Hi, the offshore crews need an inspection ROV: an electric, tethered observation vehicle for looking at jackets, risers and pipelines down to 1500 m. It flies out of a garage that we already have. Plan on about 20 a year.

The garage end is fixed. Its tether is 200 m long and 14 mm thick, with two 6 mm² power cores, an earth core and one single-mode fibre. You get 250 V DC and 5 kW continuous at the vehicle. The garage takes 1.4 m of length, 0.95 m of width and 0.7 m of height. On deck it is picked up from one point above, at no more than 250 kg in air, and a swell can triple that load. In the water it should push ahead with 550 N, and sideways, up and down with 350 N. Without power it must sit level and creep upward, not sink. Crews also want to hang on tools that weigh up to 34 kg in water.

The pilot needs a colour and a low-light picture, with lights, that can swing from straight down to straight up within 15 seconds. The tilt has to work against 20 N m and keep its aim with the power off. We also want scanning sonar with a clear view ahead, plus heading and depth. One crushed lead or flooded thruster must not end the dive. The vehicle will be bumped against steel and left salty, and it gets repaired on a wet deck with hand tools.

---

**What the depth, the hook and the tether set**

1. **Load cases.** At 1500 m the sea presses with 1500 × 1025 × 9.81 = 15.1 MPa. The lift case is 3 × 250 kg × 9.81 = 7.4 kN at one point. The supply gives 20 A at 250 V.

**Pushing in every direction**

2. **Six fixed thrusters.** Each motor gives 4.2 N m at 1500 rpm, or 660 W at the shaft. In a 150 mm duct I estimate 196 N (20 kgf) from that.
 - Two thrusters aft and one across would give 392 N ahead and 196 N sideways. Both miss.
 - Four level thrusters at 45° give 554 N ahead, which leaves no margin.
 - I set the front pair at 35° and the rear pair at 32°. Ahead: 2 × 196 × (cos 35° + cos 32°) = 654 N. Sideways it is about 420 N, with the rear pair eased by 7% so that the vehicle does not yaw.
 - Two upright thrusters give 392 N. A single one would sit on the centreline, where the lift eye and tether belong.
 - Current: 6 × 3 A, plus 1.8 A for everything else, is 19.8 A.

**Staying level without power**

3. **Foam high, lead low.** Two 4 mm polyethylene skins are filled with 112 litres of syntactic foam at 0.38 g/cm³. They lift 112 × (1.025 − 0.38) = 72 kg. Fifteen lead blocks on the floor weigh 36 kg and come off in exchange for tools.

4. **A frame that floats.** Sides, floor and deck are 25 mm polypropylene. Aluminium plates of equal stiffness would be about 6.6 mm thick and would need some 35 litres more foam. Polypropylene also takes knocks and does not corrode. It creeps, so its M8 screws get only 2 N m, and most of them pull on steel barrel nuts.

**Lifting a plastic vehicle**

5. **A welded 316 frame with duplex floor bars carries the hook load.** The eye's tongue passes through a box spine between two 40 × 30 × 3 top beams. Four 12 mm diagonals run down to two flat bars, which lie in the floor's top and hold it by four M8 screws. Each top beam takes 3.7 kN at its middle between diagonals 318 mm apart: 294 N m, or about 90 MPa against a yield of 205. At the ends of the eye's slot the spine sees 3.7 kN × 80 mm = 296 N m on a weaker section, or about 120 MPa. The flat bars are the tightest: if their screws alone carry the floor's 85 kg or so, each pulls with 625 N, 212 mm from a diagonal. That is 133 N m, or about 170 MPa at the screw's hole. In 316 this would leave only 1.2 on yield above a deck crew, and the bars would bend if heavier tools on the floor brought the vehicle from my estimated 219 kg to 250: 170 × (85 + 31) / 85 = 232 MPa. So both bars are of duplex steel 1.4462: 450 / 232 gives 1.9 at the same size and weight.

**Keeping the sea out of six turning shafts**

6. **Oil-filled thrusters.** In a dry housing, 15.1 MPa on a 17 mm shaft would push with 3.4 kN, ten times the peak thrust, and the seal would see it all. I fill the housings with oil. A sprung rolling diaphragm keeps the oil 0.13 to 0.33 bar above the sea, so two plain lip seals on a ceramic sleeve are enough.
 - Two 6002 bearings stand behind the seals and a 6001 at the tail.
 - A 4 mm pin drives the propeller. At 7.5 N m its shear stress is 7500 / 12 / 12.6 = 50 MPa.

7. **Guard and mount in one.** A clamp band, four rods and a duct band are welded together, so a bump goes round the housing. Two M8 bolts hold each thruster. Peak thrust is 350 N, 72 mm from bolts 26 mm apart, so each bolt must hold about 1 kN. Clamped on steel sleeves at 18 N m, it holds about 2 kN by friction.
 - At the front hangers' deck joint, 350 N × 167 mm = 58 N m works against about 80 N m of preload. Creep will eat into that.

**Dry room for electronics**

8. **Two pods, 180 mm outside and 156 mm inside.** One pod of equal volume would be no lighter, since its wall grows with its diameter, and it would put the 250 V beside the video.
 - Where the saddles grip, the wall is 10 mm. Hoop stress at the bore is 2 × 15.1 × 88² / (88² − 78²) = 141 MPa, against 276 for 6061-T6.
 - The aft cap is 37 mm thick: 1.24 × 15.1 × (84 / 37)² = 96.5 MPa, doubled to about 193 at its central port. The tray's M5 holes, 22 mm from the centre, are the tightest place: about 3 × 116 − 77 = 271 MPa. The cap must be thickened or they must move.
 - Every connector sits in the aft cap, so cap and tray draw out as one.

9. **Faults stay local.** Each thruster has its own 6.3 A fuse. Its branch of the 12 V and data bus has a 250 mA fuse and series resistors. Connector types differ, so power, thruster, signal and fibre plugs do not fit each other.
 - The power, fibre and link leads have no double. Behind them stands a 25 mm polypropylene plate, held to floor and deck by four M8 screws. It is 120 mm wide, as the rear thrusters' jets are only some 155 mm apart there. Pressed in its middle, between screws 370 mm apart, it yields at 4 × 30 × 12 500 / 370 = 4.1 kN, six times the full thrust. By then it has bent 21 mm, and the nearest plug is 74 mm away.
 - Camera, sonar and compass leads share the multiplexer's supply. Each has a 1 A fuse in its 24 V core, inside the pod: the sonar draws 0.4 A, and a short can draw the link lead's 4 A.

**Aiming the cameras**

10. **A worm drive.** A spur train would need a brake to hold its aim. A 1.5 N m gear motor through 36:1 at 0.38 efficiency gives 20.5 N m. The bought bronze wheel is rated for 30, and the current limit stops the drive at 27. Speed is 110 / 36 rpm, or 18°/s. The worm's lead angle is 4.8°, so it locks while friction stays above 0.084.

**Bought**

Motors, bearings, seals, diaphragms, cameras, lamps, sonar, compass, oil compensator, connectors, worm wheel, foam resin, lead and zinc anodes.

**Making 20 a year**

- Polypropylene: frame plates routed, brackets milled, bow cages turned. The outer edges of sides, floor, deck and stern guard are rounded to 6 mm for the tether.
- Float skins: rotationally moulded, with rounded edges and an even wall, then poured full.
- Housings, caps and pods: turned 6061, anodised. A toothed washer under one screw of each joint carries earth and anode current across the film.
- Lift frame and guards: sawn, laser-cut, bent and TIG welded.
- Propellers: sintered nylon, in left and right hands. Ducts: turned from cast nylon.

**Cables and hoses**

Leads are tied down the diagonals, along the floor and under the deck, clear of the ducts. Camera and lamp leads hang in loops below the platform. Two oil hoses feed the tilt case and the tether's termination pot.

**Assembly and service**

1. Weld the lift frame and guards; build, vacuum-test and fill the thrusters.
2. Bolt saddles and lift frame to the floor; slide in and strap the pods; add lead, compensator, lamps and compass.
3. Hang four thrusters, tilt unit and termination pot under the deck, and lower it on the lift frame.
4. Add the side plates, then the upright thrusters.
5. Tie the leads, which were plugged in as their units went on; evacuate, fill and bleed the oil circuit; bolt on the stern guard.
6. Fit the floats and trim in a tank.

A level thruster comes off with two bolts and one plug; for an upright one the floats come off first. A pod's tray comes out only after the stern guard, the rear thruster behind it and the termination pot's plug are off.

**Check against the brief**

- Garage: met. 1255 of 1400 long, 825 of 950 over the name-plate screws, 605 of 700 high, or under 690 with the tether over the floats.
- Mass under 250 kg: specified at 200 kg. With all the lead I estimate 219 kg, to be weighed, so the specification must be raised.
- 1500 m: to be tested under pressure, because of the aft cap's holes and of the thrusters' boards, which stand in oil at sea pressure.
- Triple lift load: to be tested with a proof load. On paper the floor's bars reach about 170 MPa, or 232 with tools that bring the vehicle to 250 kg, against 450 in duplex steel and only 205 in 316.
- Thrust: to be tested. The ducts favour one direction, and 392 N leaves only 11% for diving, which runs against them. If an upright thruster gives under 175 N in reverse, its duct and blades must change.
- 5 kW: 4.95 kW on paper, to be tested. 3 A for 660 W at a thruster's shaft asks 88% of motor and driver together.
- Level, creeping upward: about 0.5 kg of lift, to be trimmed in the tank.
- 34 kg of tools: to be tested in the tank. On paper it just floats them, if they hang low with their centre where the lead's is, some 180 mm aft of the lift eye. The lead weighs 33 kg in water; its screws and the spare lift make up the rest, so little is left to creep upward with. A bracket for them isn't in the model yet.
- Tilt: 180° in 10 s of the 15 allowed, met. 20 N m: 20.5 on paper, less the seal's drag, so to be tested. Holding without power is to be tested under vibration. If either fails, it needs a stronger gear motor or a brake.
- Sonar: clear straight ahead through a 74 mm window, to be tested with its 92 mm head; its cage's four posts shade the diagonals, and the floats block its view aft.
- Pictures, heading and depth: a bought unit for each, to be tested. Duplex steel is magnetic, so the compass is to be calibrated with the floor bars in place.
- Bumps, salt and repair on deck: guards, anodes and bolted units are there, to be tested in service.
- One fault must not end the dive: missed for the power, fibre and link leads, of which there is one each. The guard at the stern keeps large steel off these three, but ends up to about 110 mm across can still get in beside it; it is to be tested with bumps. Before release each needs a double, or the buyer's leave to stay single, which I don't have. Camera, sonar and compass leads come from the fibre multiplexer, which has one supply, so a short in one of them is to be tested too. Each of these leads has its own fuse in its 24 V feed. For a thruster or its lead it is provided for, to be tested by shorting a branch.

Weak spots that stay open:
- The hanger screws need checking after the first dives: once creep takes 27% of their preload, the front joint opens at peak thrust. They must get disc springs.
- The starboard tilt lamp's lead has 35 mm to spare at full tilt, to be measured on the first vehicle.
- Two resistors in each thruster rely on the oil for cooling, so a thruster must not run empty. It still needs a cut-out for that.
- End caps and tilt case have edges to break by hand.

design.py (build123d, millimetres) builds the pieces and their assembly, and ends with product, the parts list, where each made piece names the folder of its shop programs. Its other words: bodies: what moves as one, the first standing still; joins: how the copies of a body hold; joints: a tree, each at 0 in the pose drawn; couples: gears, screws, belts and cables; cables: drawn only; order: each copy with the way it comes from, and how far; show: about six seconds of the product at work; carries: the load of its use; yearly: how many are made in a year; spec: the ratings, loads, sizes and flows of such a product; drives: what moves each axis; tools: tool points with their payload; balances: it walks, flies, swims or balances. Part 1 of 5:

FILE: design.py
"""Six-thruster electric observation ROV for 1500 m. x is to port, y aft, z up; the origin lies under the lift eye."""

import functools
import math

from build123d import *


# A corner is (x, y), or (x, y, r): rounded if r is positive, chamfered if it is negative. Turned profiles give (diameter, z, r).

# Fasteners, by thread size. Threads in aluminium are left bare. Screws without a lock nut, but for those of the earth bonds, get a thread lock that is safe on plastics
PITCH = {3: 0.5, 4: 0.7, 5: 0.8, 6: 1.0, 8: 1.25, 12: 1.75}
CLEAR = {3: 3.4, 4: 4.5, 5: 5.5, 6: 6.6, 8: 9.0, 12: 13.5}
WASHER = {5: (5.3, 10, 1), 6: (6.4, 12, 1.6), 8: (8.4, 16, 1.6), 12: (13, 24, 2.5)}  # ISO 7089: bore, outside, thickness
SINK = {5: (11, 7), 6: (13, 9), 8: (17, 10), 12: (25, 15)}  # counterbores for an ISO 4762 head on its washer: diameter, depth
BUTTON_SINK = {8: (17, 3)}  # for an ISO 7380 head on its washer
NUT_WELL = {6: (18, 13), 8: (22, 14)}  # recesses that take a washer, a lock nut and its socket; every screw stands two pitches out of its lock nut
TOOTHED_WASHER = {3: (3.2, 6, 0.4), 4: (4.3, 8, 0.6), 5: (5.3, 10, 0.6)}  # DIN 6797: bore, outside, thickness. Its teeth bite through the anodic film
BARRELS = {8: (12, 16, 25, 38), 6: (10, 14, 20, 32)}  # barrel nuts: diameter, length, distance from the edge, depth of the bolt's hole
BARREL_HOLE = {size: sizes[0] + 0.2 for size, sizes in BARRELS.items()}
PORT, BIG_PORT, PORT_PITCH, PORT_DEPTH = 12, 20, 1.5, 10  # M12 and M20 x 1.5 ports for bulkhead connectors and plugs
COLLAR_D, COLLAR_HEIGHT = 17, 3  # a fitting's collar holds its face O-ring
BLEED, BLEED_LENGTH, BLEED_HEAD, BLEED_FACE = 6, 8, (12, 4), 14  # the screw at the highest place of an oil room: thread, length, head, spot face

# Each kind of connector has its own shell and key, so that a lead fits no other kind of socket: port, across flats, shell, plug, mated length
CONNECTORS = {"signal": (PORT, 14, 11, 18, 76), "thruster": (PORT, 14, 13, 20, 76), "power": (BIG_PORT, 24, 22, 32, 90), "fibre": (BIG_PORT, 24, 17, 25, 90)}
SHELL = (24, 30)  # heights between which the plug overlaps the shell

# Rotary shaft seals, DIN 3760 A. They bear only the oil's lead over the sea
SHAFT_SEAL, TILT_SEAL, LIP_W = (17, 28), (17, 28), 7  # shaft and housing's bore; width

# Flanged bush
PIVOT_BUSH_BORE = 16  # shaft diameter
PIVOT_BUSH_OD = 18  # housing bore
PIVOT_BUSH_L = 17  # length in all, flange included
PIVOT_BUSH_FLANGE = 24  # flange diameter
PIVOT_BUSH_T = 1  # flange thickness
PIVOT_BUSH_CH = 0.8  # length of the lead-in outside

# Planetary gear motor
GEARMOTOR_D = 36  # gearbox diameter
GEARMOTOR_MOTOR = 35.8  # motor diameter
GEARMOTOR_GEAR = 39.5  # gearbox length, longer with each stage
GEARMOTOR_CAN = 57  # motor length behind it
GEARMOTOR_ENC = 0  # encoder's length behind the motor, without its plug; 0 without one
GEARMOTOR_SHAFT = 8  # shaft diameter
GEARMOTOR_FLAT = 7  # shaft thickness at the flat
GEARMOTOR_CUT = 15  # length of the flat
GEARMOTOR_E = 20  # shaft length from the front face
GEARMOTOR_BOSS = 22  # centring boss diameter
GEARMOTOR_BH = 2.5  # centring boss height
GEARMOTOR_PCD = 28  # bolt circle
GEARMOTOR_N = 4  # tapped holes
GEARMOTOR_MS = 3  # thread of the holes
GEARMOTOR_DEEP = 7  # depth of the holes

# Crimp ring terminal
EARTH_LUG_HOLE = 4.3  # hole in the ring
EARTH_LUG_B = 8.5  # ring's outer diameter
EARTH_LUG_T = 0.8  # ring thickness
EARTH_LUG_F = 7.8  # from the stud's axis to the sleeve
EARTH_LUG_H = 10.5  # sleeve length
EARTH_LUG_BARREL = 4.0  # barrel's outer diameter; its bore is BARREL - 2 T
EARTH_LUG_BARRELL = 4.8  # barrel length
EARTH_LUG_SLEEVE = 4.9  # sleeve diameter before crimping

# Frame. On polypropylene, M8 is tightened to 2 N m only and M6 to 0.8, which is 9 MPa under the washer
WIDTH, PLATE, EDGE_R = 815, 25, 6
HALF = WIDTH / 2 - PLATE
FLOOR_Z, DECK_Z = 5, 375
FLOOR_TOP, DECK_TOP = FLOOR_Z + PLATE, DECK_Z + PLATE
SILL, LINTEL, SLOT_FOOT = 48, 372, 413
SIDE = [(-505, 0, 40), (545, 0, 45), (545, 530, 70), (-30, 555, 600), (-425, 555, 30), (-490, 490, 25), (-570, 490, 28), (-570, 168, 80)]
SIDE_WINDOWS = [
    [(-474, SILL, 14), (-159, SILL, 35), (-51, LINTEL, 35), (-527, LINTEL, 22), (-527, 178, 60)],
    [(-114, SILL, 25), (114, SILL, 25), (0, 390, 25)],
    [(159, SILL, 18), (500, SILL, 35), (500, LINTEL, 30), (51, LINTEL, 30)],
    [(-488, SLOT_FOOT, 10), (-125, SLOT_FOOT, 51), (-125, 518, 51), (-388, 518, 25)],
    [(115, SLOT_FOOT, 49), (497, SLOT_FOOT, 42), (497, 500, 42), (115, 518, 49)],
]
FLOOR_BOLTS = [-435 + 82 * k for k in range(3)] + [288 + 106 * k for k in range(3)]
DECK_BOLTS = [-516 + 132 * k for k in range(3)] + [268 + 106 * k for k in range(3)]
BRACKET_BOLTS = [(y, z) for y in (-33, 33) for z in (422, 489)]
NAME_PLATE, NAME_PLATE_Z, NAME_SCREW_Y = (170, 35, 2), 388, 66
WAIST_X, WAIST_Y = 182, 215  # the floor is cut away under the vertical thrusters
STERN_Y, GUARD, GUARD_BOLT_X = 590, [(60, 2, 20), (60, 405, 20)], (-40, 40)  # the stern guard lies on the edges of floor and deck, between the rear thrusters' jets
FLOOR = [(70, -372, 90), (225, -635, 45), (HALF, -500, 20), (HALF, -WAIST_Y, 10), (WAIST_X, -WAIST_Y, 30), (WAIST_X, WAIST_Y, 30), (HALF, WAIST_Y, 10), (HALF, 540, 15), (80, 540, 15), (80, STERN_Y, 15)]
NOTCH_X = 140
DECK = [(NOTCH_X, -290, 30), (NOTCH_X, -640, 45), (HALF, -640, 35), (HALF, 548, 20), (150, STERN_Y, 600)]
DECK_SLOT = (90, 220, 25)
# Windows that save weight and let the frame flood and drain: x, y, width, length
DECK_WINDOWS, FLOOR_WINDOWS, WINDOW_R = [(168, 278, 204, 214), (-168, 278, 204, 214), (0, -210, 540, 90)], [(0, 30, 220, 130), (0, 310, 280, 150)], 20
HANGER_PLATE, HANGER_WIDTH, HANGER_FOOT, HANGER_SCREW = 20, 64, 50, 18
HANGER_BORE, HANGER_GRIP = 14, 0.08  # a thruster's bolts clamp its ears on steel sleeves: 18 N m holds 2 kN by friction, and a sleeve bears 3.5 MPa at peak thrust
HANGER_SLEEVE = [(8.5, 0), (HANGER_BORE + HANGER_GRIP, 0, -0.3), (HANGER_BORE + HANGER_GRIP, HANGER_PLATE), (8.5, HANGER_PLATE)]
CLAMP_WASHER = (8.4, 21, 0, 1.6)  # BS 4320 form C
BRACKET_WIDTH, BRACKET_Z = 90, (386, 506)

# Floats: a moulded skin, poured full of syntactic foam; z counts from the deck
FLOAT_X, FLOAT_HEIGHT, SKIN = 380, 205, 4
FRONT_PLAN = [(150, -295, 50), (150, -602, 42), (FLOAT_X, -602, 42), (FLOAT_X, 110)]
FRONT_RISE = [(-700, -50), (200, -50), (200, FLOAT_HEIGHT), (-395, FLOAT_HEIGHT, 70), (-462, 137, 50), (-700, 120)]
REAR_PLAN = [(FLOAT_X, -110), (FLOAT_X, 545, 60), (150, 588, 600)]
REAR_RISE = [(-200, -50), (700, -50), (700, 174), (110, FLOAT_HEIGHT, 2000), (-200, FLOAT_HEIGHT)]
SHOULDER_R, WELL_EDGE_R, SMALL_R, SPLIT_R, SPLIT_GAP = 32, 14, 6, 22, 6
WELL_X, WELL_D, WELL_MOUTH = 225, 204, 104
TETHER_SLOT = (110, 310, 35)
BEACON_Y, BEACON_D = 245, 90
FRONT_FIXINGS = [(x, -307) for x in (301, -301)]
REAR_FIXINGS = [(s * x, y) for x, y in ((301, 283), (178, 505)) for s in (1, -1)]
RECESS_D, RECESS_Z, RECESS_R, FIXING_HOLE = 32, 152, 3, 12  # the screws stand 8 out of their lock nuts, of which the moulding's scatter may take 3
CURE_GAP, CORE_DROP = 1.2, 1  # the resin shrinks away from the skin as it cures, and settles on its floor; the sea enters the gap by the filling hole and drives the air out by the vents
FLOAT_WASHER = (8.4, 21, 0, 4)  # DIN 7349
FILL_D, FILL_AT = 25, {True: (0, -220), False: (168, 330)}  # over windows of the deck; the foam is poured through the underside, in layers that keep it cool
FLOAT_VENT, FLOAT_VENTS = 4, {True: [(x, -30) for x in (-90, 90)], False: [(x, 30) for x in (-90, 90)]}  # at the highest places

# Cages and sonar
CAGE_X, CAGE_Y, CAGE_D, CAGE_BORE, CAGE_HEIGHT, CAGE_FLOOR, CAGE_HOLE = 260, -490, 122, 110, 202, 14, 32
CAGE = [(CAGE_HOLE, 0, -1), (CAGE_D, 0, -1), (CAGE_D, CAGE_HEIGHT, -1), (CAGE_BORE, CAGE_HEIGHT, -1), (CAGE_BORE, CAGE_FLOOR), (CAGE_HOLE, CAGE_FLOOR)]
CAGE_WINDOW, CAGE_WINDOW_Z = (74, 48, 5), 162
CAGE_SCREWS = [(47 * math.sin(math.radians(a)), -47 * math.cos(math.radians(a))) for a in (0, 120, 240)]
SONAR_SCREWS = [(-28, 0), (28, 0)]

# Lift frame and stays
BEAM_Y, BEAM_WIDTH, BEAM_THICK, BEAM_Z, BEAM_SCREW_X = 130, 40, 12, 20, 150
BEAM_TOP = BEAM_Z + BEAM_THICK
BOX_WIDTH, BOX_HEIGHT, BOX_WALL, TOP_BEAM_LENGTH, TOP_BOLT_X = 40, 30, 3, 350, 90
SLEEVE_D = 12  # a tube welded through the box at each bolt and dressed flush
BOX_Z = DECK_Z - BOX_HEIGHT
DIAGONAL_D, DIAGONAL_X, DIAGONAL_LEAN = 12, 362, 33
DIAGONAL_LENGTH = (BOX_Z - BEAM_TOP) / math.cos(math.radians(DIAGONAL_LEAN))
LUG, LUG_THICK, LUG_HOLE_Z, LUG_Y = [(-30, 0), (30, 0), (0, 52, 12)], 5, 21, 139
STAY_X, ANODE_X, ANODE_Y = 328, -250, 145
EYE_THICK, EYE_D, EYE_Z, EYE_TONGUE, EYE_PROUD, EYE_PLAY = 10, 26, 116, 100, 5, 0.4  # its tongue passes through the spine, and is welded to both walls
EYE = [(EYE_TONGUE / 2, -BOX_HEIGHT - EYE_PROUD, -2), (EYE_TONGUE / 2, 0), (60, 0), (28, 150, 30)]
FLOOD_D, FLOOD_X = 10, 85  # holes through both walls flood and drain the spine
STAY_FLAT, STAY_FLAT_END, STAY_THREAD = 8, 22, (62, 105)
STAY_FOOT = [(0, -12), (16, -12, -2), (16, STAY_THREAD[0] - 4, -1), (12, STAY_THREAD[0] - 4), (12, STAY_THREAD[1], -1.2), (0, STAY_THREAD[1])]
STAY_D, STAY_BORE, STAY_Z, STAY_TAP = 20, 10, 134, 32
STAY_LENGTH = DECK_Z - STAY_Z
STAY_TUBE = [(STAY_BORE, 0), (STAY_D, 0, -1), (STAY_D, STAY_LENGTH, -1), (STAY_BORE, STAY_LENGTH)]

# Thruster: z runs from the housing's connector end to the propeller
FRONT_ANGLE, REAR_ANGLE, TIP = 35, 32, -40
FRONT_TIP, REAR_TIP, VERTICAL_TIP_Z = (168, -522, 208), (355, 317, 245), 562
BODY_D, BODY_LENGTH, BODY_PCD = 82, 136, 74
CAP_BORE, MOTOR_D, NOSE_BORE = 66, 64, 60
CAP_GAP = 0.2  # stays open, so that the end cap's spigot clamps the bearing carrier
CARRIER_END, STACK_Z, STACK, WINDING, STATOR_BORE, ROTOR_D, ROTOR_BORE = 44, 54, 66, 6, 42, 40.8, 20
HOUSING = [(CAP_BORE, CAP_GAP, -1), (BODY_D, CAP_GAP, -0.5), (BODY_D, BODY_LENGTH, -0.5), (NOSE_BORE, BODY_LENGTH, -1), (NOSE_BORE, STACK_Z + STACK), (MOTOR_D + 0.05, STACK_Z + STACK), (MOTOR_D + 0.05, CARRIER_END, -0.3), (CAP_BORE, CARRIER_END)]
CAP_SCREW_ANGLES, NOSE_SCREW_ANGLES = (0, 120, 240), (0, 90, 180, 270)
SPIGOT_PLAY, JOURNAL_GRIP = 0.06, 0.01  # tight journals are m5
SEAT_PLAY, SEAT_GRIP = 0.01, 0.02  # a thruster's seats are H7, and its outer rings slide; the tilt drive's are N7, and are warmed to take their bearings
BEARINGS = {"6001": (12, 28, 8), "6002": (15, 32, 9), "6203": (17, 40, 12), "608": (8, 22, 7)}  # open: they run in the oil; clearance C3
BEARING_Z, SEAL_Z, NOSE_FLANGE, NOSE_END = 129, 155, 142, 170
SEAL_WALL = (20, SEAL_Z - 3)  # two seals go in from outside against it, back to back. They are fitted under oil, so that no air is shut in between them
BEARINGS_END = BEARING_Z + 2 * BEARINGS["6002"][2]
NOSE = [(32 + SEAT_PLAY, 127, -0.5), (NOSE_BORE - SPIGOT_PLAY, 127, -0.5), (NOSE_BORE - SPIGOT_PLAY, BODY_LENGTH), (BODY_D, BODY_LENGTH, -0.5), (BODY_D, NOSE_FLANGE, -0.5), (64, NOSE_FLANGE), (64, 148, 12), (44, NOSE_END), (SHAFT_SEAL[1], NOSE_END, -0.8), (SHAFT_SEAL[1], SEAL_Z), (SEAL_WALL[0], SEAL_Z), SEAL_WALL, (28, SEAL_WALL[1]), (28, BEARINGS_END, -0.3), (32 + SEAT_PLAY, BEARINGS_END)]
NOSE_GROOVE = (56, 130.5, 3.3)  # root diameter, start, width: O-ring 56 x 2.5
CAP_SPIGOT, CAP_FLANGE, CAP_FACE = 8, -8, -29
CAP_GROOVE = (62, 2.2, 3.3)  # O-ring 62 x 2.5
DIAPHRAGM_D, DIAPHRAGM_RIM, DIAPHRAGM_SEAT, DIAPHRAGM_FLOOR, DIAPHRAGM_WALL = 34, 39, -6, 5, 14
SLEEVE_END = DIAPHRAGM_SEAT - 0.8  # squeezes the diaphragm's 1 mm rim by a fifth
DIAPHRAGM_SLEEVE = [(DIAPHRAGM_D, CAP_FACE), (DIAPHRAGM_RIM - 0.1, CAP_FACE), (DIAPHRAGM_RIM - 0.1, SLEEVE_END), (DIAPHRAGM_D, SLEEVE_END, -0.3)]
END_CAP = [(DIAPHRAGM_RIM, CAP_FACE, -0.3), (BODY_D, CAP_FACE, -0.5), (BODY_D, 0, -0.5), (CAP_BORE - SPIGOT_PLAY, 0), (CAP_BORE - SPIGOT_PLAY, CAP_SPIGOT, -0.5), (10, CAP_SPIGOT), (10, DIAPHRAGM_FLOOR), (DIAPHRAGM_D, DIAPHRAGM_FLOOR), (DIAPHRAGM_D, DIAPHRAGM_SEAT, -0.3), (DIAPHRAGM_RIM, DIAPHRAGM_SEAT)]
CAP_BOSS_Y, CAP_PORT_X, CAP_PORT_Z, CAP_WAY_X, CAP_WAY_D = 16, -29, -18.5, -25, 7
CAP_TROUGH, BOND_Y, BOND_TURN = (38, 58, -3), 24, 198  # inside, outside and floor of the room for plugs and spare lead; the earth bond's lug lies in it
COVER_D, COVER_FLAT, COVER_THICK, COVER_SCREWS = 58, -20, 4, [(x, y) for x in (-13, 13) for y in (-21.5, 21.5)]
CAP_FLAT, CAP_FILLET, CAP_BOSS_REACH = -18, 3.2, 50  # the cap's round block is cut back beside the connector's boss, which runs out at the rim
COVER_BOSS, COVER_DOME, SPRING_WELL, SPRING_SEAT, VENT = 28, 5, 18, -37, 8
# The thruster holds 140 ml of oil, and is pumped up through its valve until the piston's stem stands flush with the cover.
# From there the piston has 11 ml to give, of which a dive to 1500 m takes 3.7, and room for 4.7 more as the oil warms
PISTON_D, PISTON_CROWN, PISTON_SKIRT, PISTON_FLOOR, STEM_D, STEM_ROOT = 29, -10, 13, 3, 6, 7
SKIRT_END, WELL_FLOOR = PISTON_CROWN - PISTON_SKIRT, PISTON_CROWN - PISTON_FLOOR
DIAPHRAGM_FOLD = (DIAPHRAGM_SEAT + PISTON_CROWN - DIAPHRAGM_WALL) / 2  # it stays on the skirt over the whole stroke
PISTON = [(0, TIP), (STEM_D, TIP, -1.5), (STEM_D, SKIRT_END), (PISTON_D, SKIRT_END, -0.5), (PISTON_D, PISTON_CROWN, 1.5), (0, PISTON_CROWN)]
SPRING_D, SPRING_WIRE, SPRING_COILS, SPRING_FREE = 17, 1.2, 6, 52  # 10 to 26 N: the oil stands 0.13 to 0.33 bar above the sea
SPRING_FITTED = WELL_FLOOR - SPRING_SEAT
TAIL_BEARING_Z, TAIL_BOSS, BOARD, BOARD_D, BOARD_SPACER = 42, 36, 1.6, 59, 8
TAIL_END = TAIL_BEARING_Z + BEARINGS["6001"][2]
BRIDGE, BRIDGE_LEGS, BRIDGE_PAD, SINK_Z = (36, 21, 3.1), 3.7, 0.2, 34  # the power module sheds up to 18 W through a pad and the carrier's floor to the sea
BRIDGE_SCREWS, BRIDGE_TAP = [(-16, 0), (16, 0)], 5.5  # they press it on the pad at 0.6 N m; its legs are soldered after that, and so bear no load
LEDGE_Z = SINK_Z - BRIDGE_PAD - BRIDGE[2] - BRIDGE_LEGS
BRIDGE_ROW, LOGIC_PITCH, POWER_PITCH = 13.9, 1.8, 3.8
BRIDGE_PINS = [(x + dx, BRIDGE_ROW) for x in (-16, -11, -6) for dx in (0, LOGIC_PITCH)] + [(16 - LOGIC_PITCH * k, BRIDGE_ROW) for k in range(9, -1, -1)] + [(13.3 - POWER_PITCH * k, -BRIDGE_ROW) for k in range(7)]
SHIM = (20, 27.9, TAIL_BEARING_Z - 0.5, TAIL_BEARING_Z)  # its thickness is chosen to leave the shaft 0.1 of end play
CARRIER = [(60, CAP_SPIGOT, -0.5), (CAP_BORE - SPIGOT_PLAY, CAP_SPIGOT, -0.5), (CAP_BORE - SPIGOT_PLAY, CARRIER_END, -0.3), (TAIL_BOSS, CARRIER_END), (TAIL_BOSS, TAIL_END, -0.3), (28 + SEAT_PLAY, TAIL_END, -0.5), (28 + SEAT_PLAY, SHIM[2]), (23, SHIM[2]), (23, SHIM[2] - 1), (0, SHIM[2] - 1), (0, SINK_Z), (42, SINK_Z), (42, LEDGE_Z), (60, LEDGE_Z)]
BOARD_PCD, BOARD_ANGLES, BOSS_D, BOSS_FILLET = 51, (90, 210, 330), 8, 5.5  # the power board touches the carrier on three bosses only
BOARD_SCREWS = [(BOARD_PCD / 2 * math.cos(math.radians(a)), BOARD_PCD / 2 * math.sin(math.radians(a))) for a in BOARD_ANGLES]
LEAD_WAY, LEAD_WAY_X = (18, 10), 24  # the motor's leads pass with their plugs on
NOTCH_D, LEAD_NOTCH, RIBBON_NOTCH, PLUG_BAY = 16, (-27, 0), (30, 0), (-15, 11.5, -17)  # in the boards; the bay's sides and inner edge
SUPPLY_PLUG, PHASE_PLUG, PLUG_PITCH, BUS_PLUG, HALL_PLUG, RIBBON_PLUGS = (-9, -22), (4, -22), 3, (14, 20), (-19, 14), [(18, 2), (17, -1.5)]  # on the boards
SHOULDER_Z, HUB_Z, PIN_Z, SHAFT_END = 171, 172, 176, 208
HUB_END = SHAFT_END - 0.4  # the hub floats between the drive pin and the spinner, and so bears no screw's preload
TRACK_BORE, TRACK_PLAY = 14, 0.04  # the seals run on a ceramic sleeve, which is bonded on the shaft
TRACK = [(TRACK_BORE, BEARINGS_END, -0.6), (SHAFT_SEAL[0], BEARINGS_END), (SHAFT_SEAL[0], SHOULDER_Z - 2), (SHAFT_SEAL[0] - 1.6, SHOULDER_Z), (TRACK_BORE, SHOULDER_Z)]
SHAFT = [(0, TAIL_BEARING_Z), (12 + JOURNAL_GRIP, TAIL_BEARING_Z, -0.5), (12 + JOURNAL_GRIP, TAIL_END), (16, TAIL_END, -0.3), (16, STACK_Z - 2), (ROTOR_BORE - 0.03, STACK_Z - 2, -0.5), (ROTOR_BORE - 0.03, STACK_Z + STACK + 2), (24, STACK_Z + STACK + 2, -0.3), (24, 126, -0.3), (19, 126), (19, BEARING_Z, -0.3), (15 + JOURNAL_GRIP, BEARING_Z), (15 + JOURNAL_GRIP, BEARINGS_END), (TRACK_BORE - TRACK_PLAY, BEARINGS_END + 0.5), (TRACK_BORE - TRACK_PLAY, SHOULDER_Z - 1), (12, SHOULDER_Z), (12, SHAFT_END, -0.5), (0, SHAFT_END)]
HUB = [(12.3, HUB_Z), (42, HUB_Z, 1), (34, HUB_END), (12.3, HUB_END)]
PROPELLER_D, PROPELLER_PITCH, BLADES, BLADE_Z, BLADE_EDGE = 147, 200, 3, 190, 1.4
BLADE = [(12, 30, 7), (30, 43, 6), (45, 56, 5), (60, 68, 4), (76, 76, 3)]  # radius, chord, thickness
SPINNER_END = 228
SPINNER = [(CLEAR[5], SHAFT_END), (34, SHAFT_END), (34, SHAFT_END + 2), (28, 220, 14), (14, SPINNER_END), (10, SPINNER_END), (10, SPINNER_END - 8), (CLEAR[5], SPINNER_END - 8)]
BAND, DUCT_BAND_D, DUCT_BAND_Z, DUCT_BAND_WIDTH, DUCT_SCREW_Z = 1.5, 169, 147, 24, 162
DUCT = [(160, 145), (DUCT_BAND_D - 0.4, 145, -1), (DUCT_BAND_D - 0.4, DUCT_BAND_Z + DUCT_BAND_WIDTH), (172, DUCT_BAND_Z + DUCT_BAND_WIDTH), (172, 196, 150), (164, 222), (155, 222), (150, 206, 60), (150, 156, 20)]
CLAMP_SHEET, CLAMP_Z, CLAMP_WIDTH, EAR_R, EAR_TOP, EAR_BOLT_Y, EAR_BOLT_Z = 2.5, 78, 50, 3, 86, 72, (90, 116)
EAR_X = CLAMP_SHEET  # the band's halves lie flat together at their ears
CLAMP_GAP, JAW_END, JAW_SCREW_Y, JAW_SCREW_Z = 2, -56, -51, (86, 120)  # opposite them two screws of 500 N draw the band tight, so that it holds 1.9 kN of thrust
JAW_X = CLAMP_GAP / 2 + CLAMP_SHEET
LINER = 0.5  # tape keeps stainless bands and straps off the aluminium
CLAMP_BORE = BODY_D + 2 * LINER
HANGER_Z = CLAMP_Z + CLAMP_WIDTH / 2
ROD_D, ROD_BEND, ROD_Z, ROD_ANGLES = 6, 9, (84, 138, 169), (45, 135, 225, 315)
ROD_INNER, ROD_OUTER = CLAMP_BORE / 2 + CLAMP_SHEET + ROD_D / 2, DUCT_BAND_D / 2 + BAND + ROD_D / 2

# Pods
POD_X, POD_Y, POD_Z, POD_D, POD_BORE, POD_LENGTH, POD_PCD = 95, 290, 185, 180, 156, 430, 168
POD_TUBE = [(POD_BORE, -POD_LENGTH, -1.5), (POD_D, -POD_LENGTH, -1), (POD_D, 0, -1), (POD_BORE, 0, -1.5)]
POD_FLANGE, POD_SPIGOT, POD_INSIDE = 20, -22, -17
POD_CAP = [(0, POD_INSIDE), (130, POD_INSIDE), (130, POD_SPIGOT), (POD_BORE - 0.1, POD_SPIGOT, -1), (POD_BORE - 0.1, 0), (POD_D, 0, -0.5), (POD_D, POD_FLANGE, -1), (0, POD_FLANGE)]
POD_GROOVES = [(150, z, 5.3) for z in (-18.5, -9.5)]  # O-rings 150 x 4
POD_PORTS = [(56 * math.cos(math.radians(a)), 56 * math.sin(math.radians(a))) for a in range(15, 360, 30)]
POD_SCREW_ANGLES, POD_JACK_ANGLES = (45, 135, 225, 315), (0, 180)  # two M5 threads jack a cap off its O-rings
TRAY_WIDTH, TRAY_LENGTH, TRAY_SHEET, TRAY_R, TRAY_LIP, TRAY_DROP = 106, 350, 2, 2, 14, 20
TRAY_TAB, TRAY_TAB_HEIGHT, TRAY_SCREW_X, TRAY_WINDOW, TRAY_WINDOW_Y = 70, 36, 22, (70, 44, 8), 48
EARTH_AT = (42, 37)  # the earth screw in each tray
POD_BOARD, POD_BOARD_Y, STANDOFF, STANDOFF_D = (92, 150), 155, 8, 4.2
POD_BOARD_SCREWS = [(x, y) for x in (-41, 41) for y in (-70, 0, 70)]
FUSE_INLET, FUSE_OUTLETS = [(x, -64) for x in (-25, 25)], [(17, y) for y in range(-30, 61, 15)]
CONTROL_PLUGS = {"link": (-22, -66), "depth": (2, -66), "leak": (24, -66), "tilt motor": (24, 66), "tilt sensor": (2, 66), "multiplexer": (-22, 66)}
FUSE_BOARD_WIDTH = 114  # its extra strip carries each thruster's branch of the bus
BUS_PLUGS = [(41, y) for y in (-41, -27, -13, 13, 27, 41, -55, 54)]  # six thrusters, the link and the converter
FUSE_PITCH, CONTROL_PITCH = 7.62, 2.5  # of the plugs' pins
MODULE, MODULE_Y, MODULE_SCREWS = (90, 104, 26), 292, [(x, y) for x in (-36, 36) for y in (-44, 44)]
SHOE_THICK, SHOE_BAR, SHOE_STEM, SHOE_R = 15, 8, 50, POD_BORE / 2 - 0.1
SADDLE_Y, SADDLE_TOP, SADDLE_SCREW_X, POD_SEAT_D = (-60, 200), 150, 110, 176
POD_SEATS = [(POD_SEAT_D, y - POD_Y - width / 2, width) for y, width in zip(SADDLE_Y, (PLATE + 5, PLATE + 1))]  # saddles and straps lie in these; the aft one locates the pod
SADDLE_BORE = POD_SEAT_D + 2 * LINER
SADDLE_ARCH = (44, 38)  # the middle loom passes under it
SADDLE = [(SADDLE_ARCH[0] / 2, FLOOR_TOP + SADDLE_ARCH[1], 18), (SADDLE_ARCH[0] / 2, FLOOR_TOP), (150, FLOOR_TOP), (150, 72, 20), (215, 112, 20), (215, SADDLE_TOP)]
STRAP, STRAP_WIDTH, STRAP_R, STRAP_END, STRAP_SCREW_X = 2, 25, 2, 214, 204

# Termination pot: z counts down from the deck
POT_Y, POT_D, POT_BORE, POT_HEIGHT, POT_BASE, POT_PCD, POT_LID = 490, 130, 106, 66, 20, 118, 12
POT = [(0, 0), (POT_D, 0, -1), (POT_D, POT_HEIGHT, -0.5), (POT_BORE, POT_HEIGHT, -1), (POT_BORE, POT_BASE), (0, POT_BASE)]
LID = [(0, POT_HEIGHT - 9), (POT_BORE - 0.1, POT_HEIGHT - 9, -0.5), (POT_BORE - 0.1, POT_HEIGHT), (POT_D, POT_HEIGHT, -0.5), (POT_D, POT_HEIGHT + POT_LID, -1), (0, POT_HEIGHT + POT_LID)]
LID_GROOVE = (102, POT_HEIGHT - 6, 3.3)  # O-ring 102 x 2.5
POT_FIXINGS = [(x, y) for x in (-30, 30) for y in (-30, 30)]
LID_SCREW_ANGLES, LID_PORTS, LID_ANODE = (30, 90, 150, 210, 270, 330), [(30, 10, BIG_PORT), (-30, 10, BIG_PORT), (0, -28, PORT)], (0, 36)  # fibre, power, oil
POT_BLEED = (0, POT_D / 2 - 1, POT_BASE + 2)  # its hole cuts into the room's roof
GLAND_Z, GLAND_SEAT, TETHER_D, CORE_D = 38, 62, 14, 4.2  # two cores of 6 mm2, an earth core and the fibre

# Camera tilt. The platform is drawn level, looking along -y, about its axis
TILT_Y, TILT_Z, TILT_POSE, TILT_RANGE = -434, 304, 32, 90
PLATFORM_X, PLATFORM_Y, PLATFORM_THICK = 130, (-112, 45), 20
TRUNNION_D, TRUNNION_THICK, TRUNNION_JAW, TRUNNION_SCREW = 58, 6, 8, 20  # jaws fit over the platform's edge and carry the torque: 7 MPa at 27 N m
TRUNNION_GAP, PIVOT_D = NOTCH_X - PLATFORM_X, PIVOT_BUSH_BORE - 0.15  # the bush swells in water
PIVOT = [(0, -TRUNNION_JAW), (TRUNNION_D, -TRUNNION_JAW, -0.5), (TRUNNION_D, TRUNNION_THICK, -0.5), (22, TRUNNION_THICK), (22, TRUNNION_GAP - 1.2), (PIVOT_D, TRUNNION_GAP - 1.2), (PIVOT_D, TRUNNION_GAP + PLATE, -1), (0, TRUNNION_GAP + PLATE)]
CHEEK, CHEEK_SCREW = [(-37, -28, 16), (37, -28, 16), (37, DECK_Z - TILT_Z), (-37, DECK_Z - TILT_Z)], 20
CAMERA_X, CAMERA_Z, CAMERA_Y, CAMERA_D, CAMERA_LENGTH = 52, 64, -160, 80, 180
CRADLE_Y, CRADLE_X, CRADLE_SCREW_X, CRADLE_SLIT, CRADLE_WALL = (-58, 2), 100, 12, 2, 8  # split clamps
BUMPER_WIDTH, BUMPER_Y, BUMPER_THICK, BUMPER_SCREWS = 50, (-165, -22), 30, [(0, -92), (0, -36)]
BUMPER_CROSS_Y = -152  # a cross hole takes an instrument's bracket
LAMP_PAD, LAMP_LENGTH, LAMP_SCREWS, LAMP_PLUG = 45, 165, [(-14, 36), (14, 36), (0, 25)], (0, 132, -58)
TILT_LAMP_X, TILT_LAMP_Y, FLOOR_LAMP = 85, -124, (297, -522, 80)
LAMP_BRACKET_WIDTH, LAMP_BRACKET_HEIGHT, LAMP_BRACKET_FOOT, LAMP_BRACKET_SHEET = 38, 73, 58, 4
LAMP_BRACKET_R, LAMP_BRACKET_CORNERS, LAMP_BRACKET_SCREWS = 4, (12, 6), (-21, -45)

# Tilt drive: z runs outboard along the wheel's shaft from the case's inner face, x forward, y up
GEAR_MODULE, WHEEL_TEETH, WORM_PITCH_D, BACKLASH = 1.5, 36, 18, 0.3
LEAD_ANGLE = math.degrees(math.asin(GEAR_MODULE / WORM_PITCH_D))  # under 5 degrees: the worm holds the platform without a brake
WORM_LEAD = math.pi * GEAR_MODULE / math.cos(math.radians(LEAD_ANGLE))
WHEEL_PITCH_D = WHEEL_TEETH * WORM_LEAD / math.pi
CENTRES = (WHEEL_PITCH_D + WORM_PITCH_D) / 2
HOB_OVERSIZE = 4  # on its radius: the wheel's flanks are eased toward their ends
CASE_X, CASE_Y, CASE_THICK, CASE_ROOM, WORM_Z, CASE_FIXINGS = (-50, 46), (-46, DECK_Z - TILT_Z), 54, 62, 27, (-12, 34)
CASE = [(CASE_X[0], CASE_Y[0], 6), (CASE_X[1], CASE_Y[0], 12), (CASE_X[1], CASE_Y[1]), (CASE_X[0], CASE_Y[1])]
CASE_BORES = [(20, 0), (TILT_SEAL[1], 2), (32 - SEAT_GRIP, 9), (CASE_ROOM, 18)]  # diameter and floor of each step
WORM_BORES = [(40, -28), (34, -21), (24, 24), (22 - SEAT_GRIP / 2, 31), (17, 33)]  # diameter and end of each step
CASE_LEAD_IN = 1  # for the cover's O-ring
CASE_PORTS, CASE_PORT_DEPTH = [(-6, 42), (-18, 24)], 32  # y, z of the sensor's connector and of the oil line
CASE_BLEED = (-24.5, 52)  # its hole meets the crown of the worm's second step, where the air of case and can gathers
WHEEL_Z, WHEEL_WIDTH, WHEEL_HUB, WHEEL_BORE = 21, 12, (18, 36), 14
WHEEL_D = WHEEL_PITCH_D + 3 * GEAR_MODULE  # over the horns of its throat
WHEEL = [(WHEEL_BORE, WHEEL_HUB[0], -0.5), (20, WHEEL_HUB[0]), (20, WHEEL_HUB[0] + 1), (26, WHEEL_HUB[0] + 1), (26, WHEEL_Z), (WHEEL_D, WHEEL_Z), (WHEEL_D, WHEEL_Z + WHEEL_WIDTH), (26, WHEEL_Z + WHEEL_WIDTH), (26, WHEEL_HUB[1], -0.5), (WHEEL_BORE, WHEEL_HUB[1], -0.5)]
KEY, KEY_LENGTH, KEY_DEPTH, KEYWAY_TOP = 5, 16, 3, 9.3  # DIN 6885
SENSOR_Z, COVER_SEAT, TILT_SHAFT_END = 36, 44, 52
JOURNAL_PLAY = 0.02  # f7: the worm's tip and the shaft's end slide by hand into bearings that are fast in blind seats
KEYWAY = (WORM_Z - (KEY_LENGTH - KEY) / 2, COVER_SEAT)  # the cutter's way: it runs out at the shoulder, and also takes the sensor's tab
TILT_JOURNALS = [(TILT_SEAL[0], -0.5, CASE_BORES[2][1] - 1), (15 + JOURNAL_GRIP, CASE_BORES[2][1], WHEEL_HUB[0] - 0.5), (WHEEL_BORE - 0.02, WHEEL_HUB[0], COVER_SEAT), (12 - JOURNAL_PLAY, COVER_SEAT, TILT_SHAFT_END)]  # of seal, bearing, wheel and bearing: each part passes clear over the steps before its own
TILT_SHAFT = [
    (0, -TRUNNION_GAP - TRUNNION_JAW), (TRUNNION_D, -TRUNNION_GAP - TRUNNION_JAW, -0.5), (TRUNNION_D, TRUNNION_THICK - TRUNNION_GAP, -0.5), (22, TRUNNION_THICK - TRUNNION_GAP), (22, -0.5),
    *[(d, z) for d, *ends in TILT_JOURNALS for z in ends][:-1], (TILT_JOURNALS[-1][0], TILT_SHAFT_END, -0.5), (0, TILT_SHAFT_END),
]
CASE_COVER = [(28 - SEAT_GRIP, COVER_SEAT, -0.5), (CASE_ROOM - SPIGOT_PLAY, COVER_SEAT, -0.5), (CASE_ROOM - SPIGOT_PLAY, CASE_THICK), (86, CASE_THICK), (86, CASE_THICK + 5, -0.5), (0, CASE_THICK + 5), (0, TILT_SHAFT_END + 1.5), (23, TILT_SHAFT_END + 1.5), (23, TILT_SHAFT_END), (28 - SEAT_GRIP, TILT_SHAFT_END)]
CASE_COVER_GROOVE, CASE_COVER_PCD, CASE_COVER_ANGLES = (58, 48, 3.3), 75, (30, 90, 150, 210, 270, 330)  # O-ring 58 x 2.5
SENSOR_D, SENSOR_SCREW = 36, 22.5
WORM_THREAD, WORM_SET_SCREW = 16, -46
CIRCLIP, CIRCLIP_GROOVE = (1, 21, 25), (16.2, -41.1, 1.1)  # DIN 471 17: thickness, outside, over its lugs. With it the large bearing takes the thrust both ways
TIP_SHOULDER = WORM_BORES[2][1] - 0.5  # stands off the small bearing
WORM_ROOT = WORM_PITCH_D - 2.5 * GEAR_MODULE
WORM = [(8.05, -52, -0.3), (17 + JOURNAL_GRIP, -52, -0.5), (17 + JOURNAL_GRIP, -28), (21, -28, -0.3), (21, -25, -0.3), (WORM_ROOT - 0.25, -25), (WORM_ROOT - 0.25, -WORM_THREAD), (WORM_PITCH_D + 2 * GEAR_MODULE, -WORM_THREAD), (WORM_PITCH_D + 2 * GEAR_MODULE, WORM_THREAD), (12, WORM_THREAD), (12, TIP_SHOULDER), (8 - JOURNAL_PLAY, TIP_SHOULDER), (8 - JOURNAL_PLAY, 31, -0.5), (0, 31), (0, -33), (7.8, -33), (7.8, -35), (8.05, -35)]
MOTOR_FACE, CAN_END, CAN_D, CAN_BORE, CAN_PCD, CAN_FLANGE = -56, -178, 50, 38, 44, (CASE_THICK, 62, 6)
CAN_SCREWS = [(x, y) for x in (-18, 18) for y in (-24, 24)]
CAN = [(CAN_BORE, CAN_END, -1), (CAN_D, CAN_END, -0.5), (CAN_D, MOTOR_FACE), (80, MOTOR_FACE), (80, CASE_X[0]), (40 - SPIGOT_PLAY, CASE_X[0]), (40 - SPIGOT_PLAY, -40, -0.5), (35, -40), (35, MOTOR_FACE + 3), (22.1, MOTOR_FACE + 3), (22.1, MOTOR_FACE), (CAN_BORE, MOTOR_FACE)]
CAN_SLOT, CAN_SLOT_FLOOR, OIL_WAY_Y = 4, -48.5, 16.8  # the key reaches the worm's set screw through the slot; the hole lets oil round the motor
CAN_GROOVE = (42, 47.4, 1.5)  # inside, outside, depth: face O-ring 43 x 2
CAN_PLUG = [(8, CAN_END + 8), (8, CAN_END - 8), (CAN_D, CAN_END - 8, -0.5), (CAN_D, CAN_END), (CAN_BORE - SPIGOT_PLAY, CAN_END), (CAN_BORE - SPIGOT_PLAY, CAN_END + 8, -0.5)]
CAN_PLUG_GROOVE = (34, CAN_END + 2.2, 3.3)  # O-ring 34 x 2.5

# On the floor
LEAD, LEAD_THIN, LEAD_THICK, LEAD_BOLT = 80, 28, 44, 20
LEAD_NUT = 10  # a block that lies alone is screwed from below, into nuts cast in its top
LEAD_PAIRS = [(205, -415, (LEAD_THIN, LEAD_THICK)), (336, 332, (LEAD_THIN,)), (214, 492, (LEAD_THIN, LEAD_THIN, LEAD_THICK))]
LEAD_TRIM = [(0, 492, (LEAD_THICK,)), (-120, 492, (LEAD_THICK,))]  # with these it floats within a degree of level, with 0.5 kg of lift
LEAD_STACKS = [(s * x, y, stack) for x, y, stack in LEAD_PAIRS for s in (1, -1)] + [(338, -276, (LEAD_THIN,))] + LEAD_TRIM
COMPASS_AT, COMPASS_D, COMPASS_HEIGHT = (322, 472), 96, 50
COMPASS_BASE, COMPASS_TURN = (120, 30), 30  # a slit collar: diameter and height
COMPASS_LUG, COMPASS_SLIT, COMPASS_PINCH = (76, 20, 7), 4, (-69, 20)  # the lug's reach, width and fillet; x and z of its screw
COMPASS_SCREWS = [(54 * math.cos(math.radians(a)), 54 * math.sin(math.radians(a))) for a in (60, 120, 300)]
COMPENSATOR_Y, COMPENSATOR_Z, COMPENSATOR_D, COMPENSATOR_X = -302, 84, 90, (-62, 112)
COMPENSATOR_PORTS = [(s * 18, 12, COMPENSATOR_X[1]) for s in (1, -1)] + [(-22, -14, COMPENSATOR_X[1])]  # two hoses; the whole circuit is evacuated and charged through the third
CHOCK_X, CHOCK_WIDTH, CHOCK_TOP, CHOCK_SCREWS, HOSE_CLIP_X, HOSE_CLIP, CHOCK_TUNNEL = (-38, 52), 72, 50, [(x, y) for x in (-24, 38) for y in (-29, 29)], 4, 10, (12, 2)

# Bought units: where their leads leave
BARB_LENGTH, GLAND_LENGTH, CAMERA_PLUG, SONAR_PLUG, SONAR_BODY, COMPASS_PLUG = 26, 30, 226, -80, 136, (0, -40, 65)
SONAR_HEAD_D, SONAR_COLLAR_D, COMPASS_LID, CAMERA_SEAM, SEAM = 92, 104, 10, 40, 0.6
ANODE, ANODE_STUD = (CLEAR[8], 56, 0, 12), (8, 10)  # the other anodes' studs go into blind holes

# Cable ways: leads are tied along the floor, up the diagonals and under the deck, so that no free length reaches a duct
LEAD_D, THIN_LEAD_D, CAMERA_LEAD_D, POWER_LEAD_D = 8, 6, 10, 13
TIE, TIE_HOLE, TIE_GROOVE = (4.8, 1.2), 7, (6, 2)  # a tie's section; it passes through two holes of a plate, and lies in a groove between them
LOOM_LEADS, STAY_LEAD = [(9, -12), (3, -23), (-6, -21), (-1, -12)], (-10, 0)  # where leads lie beside a front diagonal, and beside an aft one
LOOM_TIES, STAY_TIES = {1: (88, 114, 160, 176, 210, 256), -1: (114, 185, 256)}, (196, 270)  # heights of their ties
BUNDLE, BUNDLE_LEADS = (20, 19), [(-5, 7), (5, 7), (-7, 15), (0, 15), (7, 15)]  # a loom on the floor, and where its leads lie
LOOM_X, LOOM_Y, CROSS_Y = 161, (-180, 0, 80, 250, 330), 418
# Ties on the plates: x, y
FLOOR_LOOMS = {
    "port": [(LOOM_X, y, "y") for y in LOOM_Y], "starboard": [(-LOOM_X, y, "y") for y in LOOM_Y], "middle": [(0, -175, "y"), (0, 170, "y")],
    "stern": [(0, CROSS_Y, "x")], "port bow": [(255, -238, "x")], "starboard bow": [(-255, -238, "x")],
}
FLOOR_TIES = {"lamp 3": [(235, -300, "x")], "lamp 4": [(-235, -300, "x")], "compass": [(215, CROSS_Y, "x")]}
DECK_TIES = {
    "port front": [(200, y, "y") for y in (-400, -280)], "sonar": [(330, y, "y") for y in (-400, -280)], "starboard front": [(-315, y, "y") for y in (-335, -275)],
    "port vertical": [(345, 85, "y"), (250, 155, "x")], "starboard vertical": [(-260, 135, "x")],
    "port rear": [(x, 402, "x") for x in (170, 245)], "starboard rear": [(x, 402, "x") for x in (20, -120, -245)],
    "pot hose": [(90, 0, "y"), (45, 330, "y")], "tilt hose": [(0, -272, "x")],
}


LOW, HIGH = (Align.CENTER, Align.CENTER, Align.MIN), (Align.CENTER, Align.CENTER, Align.MAX)
UP, DOWN, PORTWARD, STARBOARD, AFT, AHEAD = (0, 0, 1), (0, 0, -1), (1, 0, 0), (-1, 0, 0), (0, 1, 0), (0, -1, 0)


def facing(point, way):
    """A place whose z axis points along way."""
    return Plane(point, z_dir=way).location


def ring(diameter, angles, z=0):
    return [(diameter / 2 * math.cos(math.radians(a)), diameter / 2 * math.sin(math.radians(a)), z) for a in angles]


def outline(corners, inset=0):
    """A flat face from its corners."""
    with BuildSketch(mode=Mode.PRIVATE) as sketch:
        Polygon(*[c[:2] for c in corners], align=None)
        for x, y, size in (c for c in corners if len(c) > 2):
            (fillet if size > 0 else chamfer)(sketch.vertices().sort_by_distance((x, y, 0))[0], abs(size))
    face = Face(sketch.face().outer_wire().offset_2d(-inset)) if inset else sketch.face()
    return face if face.normal_at().Z > 0 else -face


def both_sides(half):
    return half + [(-c[0], *c[1:]) for c in reversed(half)]


def half_section(profile):
    return Plane.XZ * outline([(c[0] / 2, *c[1:]) for c in profile])


def groove(root, start, width):
    """The half section of an O-ring's groove in a spigot."""
    return half_section([(root, start), (root + 8, start), (root + 8, start + width), (root, start + width)])


def drill(diameter, depth):
    Cylinder(diameter / 2, depth, align=HIGH, mode=Mode.SUBTRACT)


def tap(size, depth):
    """A blind thread, and the core hole that runs three pitches further."""
    drill(size, depth)
    drill(size - PITCH[size], depth + 3 * PITCH[size])


def counterbore(size, depth, sink=SINK):
    drill(CLEAR[size], depth)
    drill(*sink[size])


def countersink(size, depth):
    """For an ISO 10642 head."""
    drill(CLEAR[size], depth)
    Cone(size / 2, 1.12 * size, 0.62 * size, align=HIGH, mode=Mode.SUBTRACT)


def windows(places):
    with BuildSketch(mode=Mode.PRIVATE) as sketch:
        for x, y, width, length in places:
            with Locations((x, y)):
                RectangleRounded(width, length, WINDOW_R)
    return sketch.sketch


def barrel_holes(mouths, inward, face, thick, size=8):
    """Bolt holes in a plate's edge, each crossed by the hole for its barrel nut, which enters from face."""
    _, length, back, depth = BARRELS[size]
    for mouth in mouths:
        with Locations(facing(mouth, -Vector(inward))):
            drill(CLEAR[size], depth)
        with Locations(facing(Vector(mouth) + Vector(inward) * back + Vector(face) * thick / 2, face)):
            drill(BARREL_HOLE[size], (thick + length) / 2)


def tie_holes(ties, width):
    """The two holes of each tie, for leads that are together so wide."""
    half = width / 2 + 2.5
    return [[(x + s * half, y) if axis == "y" else (x, y + s * half) for s in SIDES] for places in ties.values() for x, y, axis in places]


def tie_slots(pairs, z, face):
    for a, b in pairs:
        with Locations(*[facing((*hole, z), face) for hole in (a, b)]):
            drill(TIE_HOLE, PLATE)
        with Locations(Plane((Vector(*a, z) + Vector(*b, z)) / 2, x_dir=Vector(a) - Vector(b), z_dir=face)):
            Box(math.dist(a, b), *TIE_GROOVE, align=HIGH, mode=Mode.SUBTRACT)


def sharp_edges(part, above):
    """Edges that reach higher than above, where two faces meet at an angle."""
    faces = {}
    for face in part.faces():
        for edge in face.edges():
            faces.setdefault(edge, []).append(face)
    return [e for e, f in faces.items() if len(f) == 2 and max(v.Z for v in e.vertices()) > above and f[0].normal_at(e @ 0.5).get_angle(f[1].normal_at(e @ 0.5)) > 8]


# Where the units stand

def thruster_frame(tip, way, ears):
    return Plane(Vector(tip) - Vector(way) * TIP, x_dir=Vector(ears).cross(Vector(way)), z_dir=way).location


SIDES = (1, -1)
THRUSTER_NAMES = [f"{side} {end}" for end in ("front", "rear", "vertical") for side in ("port", "starboard")]

THRUSTERS = (
    [thruster_frame((s * FRONT_TIP[0], *FRONT_TIP[1:]), Vector(AFT).rotate(Axis.Z, -s * FRONT_ANGLE), UP) for s in SIDES]
    + [thruster_frame((s * REAR_TIP[0], *REAR_TIP[1:]), Vector(AFT).rotate(Axis.Z, s * REAR_ANGLE), UP) for s in SIDES]
    + [thruster_frame((s * WELL_X, 0, VERTICAL_TIP_Z), DOWN, (s, 0, 0)) for s in SIDES]
)
HANGER_X = -EAR_X - HANGER_PLATE / 2
PODS = [Plane((s * POD_X, POD_Y, POD_Z), x_dir=STARBOARD, z_dir=AFT).location for s in SIDES]
TILT = Location((0, TILT_Y, TILT_Z), (-TILT_POSE, 0, 0))
DRIVE = Plane((-NOTCH_X, TILT_Y, TILT_Z), x_dir=AHEAD, z_dir=STARBOARD).location
WORM_LINE = DRIVE * Plane((0, CENTRES, WORM_Z), x_dir=DOWN, z_dir=PORTWARD).location
POT_FRAME = Plane((0, POT_Y, DECK_Z), x_dir=STARBOARD, z_dir=DOWN).location
STAY_Y = LUG_Y + LUG_THICK + STAY_FLAT / 2
HANGER_SCREWS = [(t * Pos(HANGER_X, 0, HANGER_Z + s * HANGER_SCREW)).position for t in THRUSTERS[:4] for s in SIDES]
DECK_SCREWS = [(p.X, p.Y) for p in HANGER_SCREWS] + [(NOTCH_X + PLATE / 2, TILT_Y + s * CHEEK_SCREW) for s in SIDES]
CASE_SCREWS = [(-NOTCH_X - WORM_Z, TILT_Y - x) for x in CASE_FIXINGS]
TOP_BOLTS = [(x, y) for y in (-BEAM_Y, BEAM_Y) for x in (TOP_BOLT_X, -TOP_BOLT_X)]
BEAM_SCREWS = [(x, y) for y in (-BEAM_Y, BEAM_Y) for x in (BEAM_SCREW_X, -BEAM_SCREW_X)]
SADDLE_SCREWS = [(x, y) for y in SADDLE_Y for x in (SADDLE_SCREW_X, -SADDLE_SCREW_X)]
LEAD_BOLTS = [(x, y + d, sum(stack)) for x, y, stack in LEAD_STACKS for d in (-LEAD_BOLT, LEAD_BOLT) if stack != (LEAD_THIN,)]
LONE_LEADS = [(x, y) for x, y, stack in LEAD_STACKS if stack == (LEAD_THIN,)]
LONE_LEAD_BOLTS = [(x, y + d) for x, y in LONE_LEADS for d in (-LEAD_BOLT, LEAD_BOLT)]
LAMP_BRACKET_AT = (FLOOR_LAMP[0] - LAMP_PAD, FLOOR_LAMP[1] + LAMP_SCREWS[0][1])
LAMP_BRACKET_BOLTS = [(s * (LAMP_BRACKET_AT[0] + x), LAMP_BRACKET_AT[1]) for s in SIDES for x in LAMP_BRACKET_SCREWS]
COLLAR_FRAME = Location((*COMPASS_AT, FLOOR_TOP), (0, 0, COMPASS_TURN))
COMPASS_BOLTS = [tuple((COLLAR_FRAME * Pos(x, y)).position)[:2] for x, y in COMPASS_SCREWS]
CHOCK_BOLTS = [(x, COMPENSATOR_Y + y) for x, y in CHOCK_SCREWS]
CAGE_BOLTS = [(s * CAGE_X + x, CAGE_Y + y) for s in SIDES for x, y in CAGE_SCREWS]
SONAR_BOLTS = [(CAGE_X + x, CAGE_Y + y) for x, y in SONAR_SCREWS]
TILT_LAMP_BOLTS = [(s * TILT_LAMP_X + x, TILT_LAMP_Y + y) for s in SIDES for x, y in LAMP_SCREWS]
CRADLE_BOLTS = [(s * CRADLE_SCREW_X, y) for y in CRADLE_Y for s in SIDES]
FLOOR_TIE_HOLES, DECK_TIE_HOLES = tie_holes(FLOOR_LOOMS, BUNDLE[0]) + tie_holes(FLOOR_TIES, LEAD_D), tie_holes(DECK_TIES, LEAD_D)


# Frame

def make_port_side_plate():
    """Drawn flat: x runs aft, y up, and the outer face is on top."""
    with BuildPart() as plate:
        extrude(outline(SIDE), PLATE)
        for window in SIDE_WINDOWS:
            extrude(outline(window), PLATE, mode=Mode.SUBTRACT)
        fillet(plate.edges().group_by(Axis.Z)[0] + plate.edges().group_by(Axis.Z)[-1], EDGE_R)
        with Locations(*[(y, FLOOR_Z + PLATE / 2, PLATE) for y in FLOOR_BOLTS], *[(y, DECK_Z + PLATE / 2, PLATE) for y in DECK_BOLTS]):
            counterbore(8, PLATE)
        with Locations(*[(y, z, PLATE) for y, z in BRACKET_BOLTS], *[(s * BEAM_Y, BEAM_Z + BEAM_THICK / 2, PLATE) for s in SIDES]):
            counterbore(6, PLATE)
        with Locations(*[(s * NAME_SCREW_Y, NAME_PLATE_Z, PLATE) for s in SIDES]):
            tap(5, 12)
    return plate.part


def make_starboard_side_plate():
    with BuildPart() as plate:
        add(mirror(make_port_side_plate(), Plane.XY, mode=Mode.PRIVATE))
    return plate.part


def make_name_plate():
    with BuildPart() as plate:
        with BuildSketch():
            RectangleRounded(*NAME_PLATE[:2], 3)
            with GridLocations(2 * NAME_SCREW_Y, 0, 2, 1):
                Circle(CLEAR[5] / 2, mode=Mode.SUBTRACT)
        extrude(amount=NAME_PLATE[2])
    return plate.part
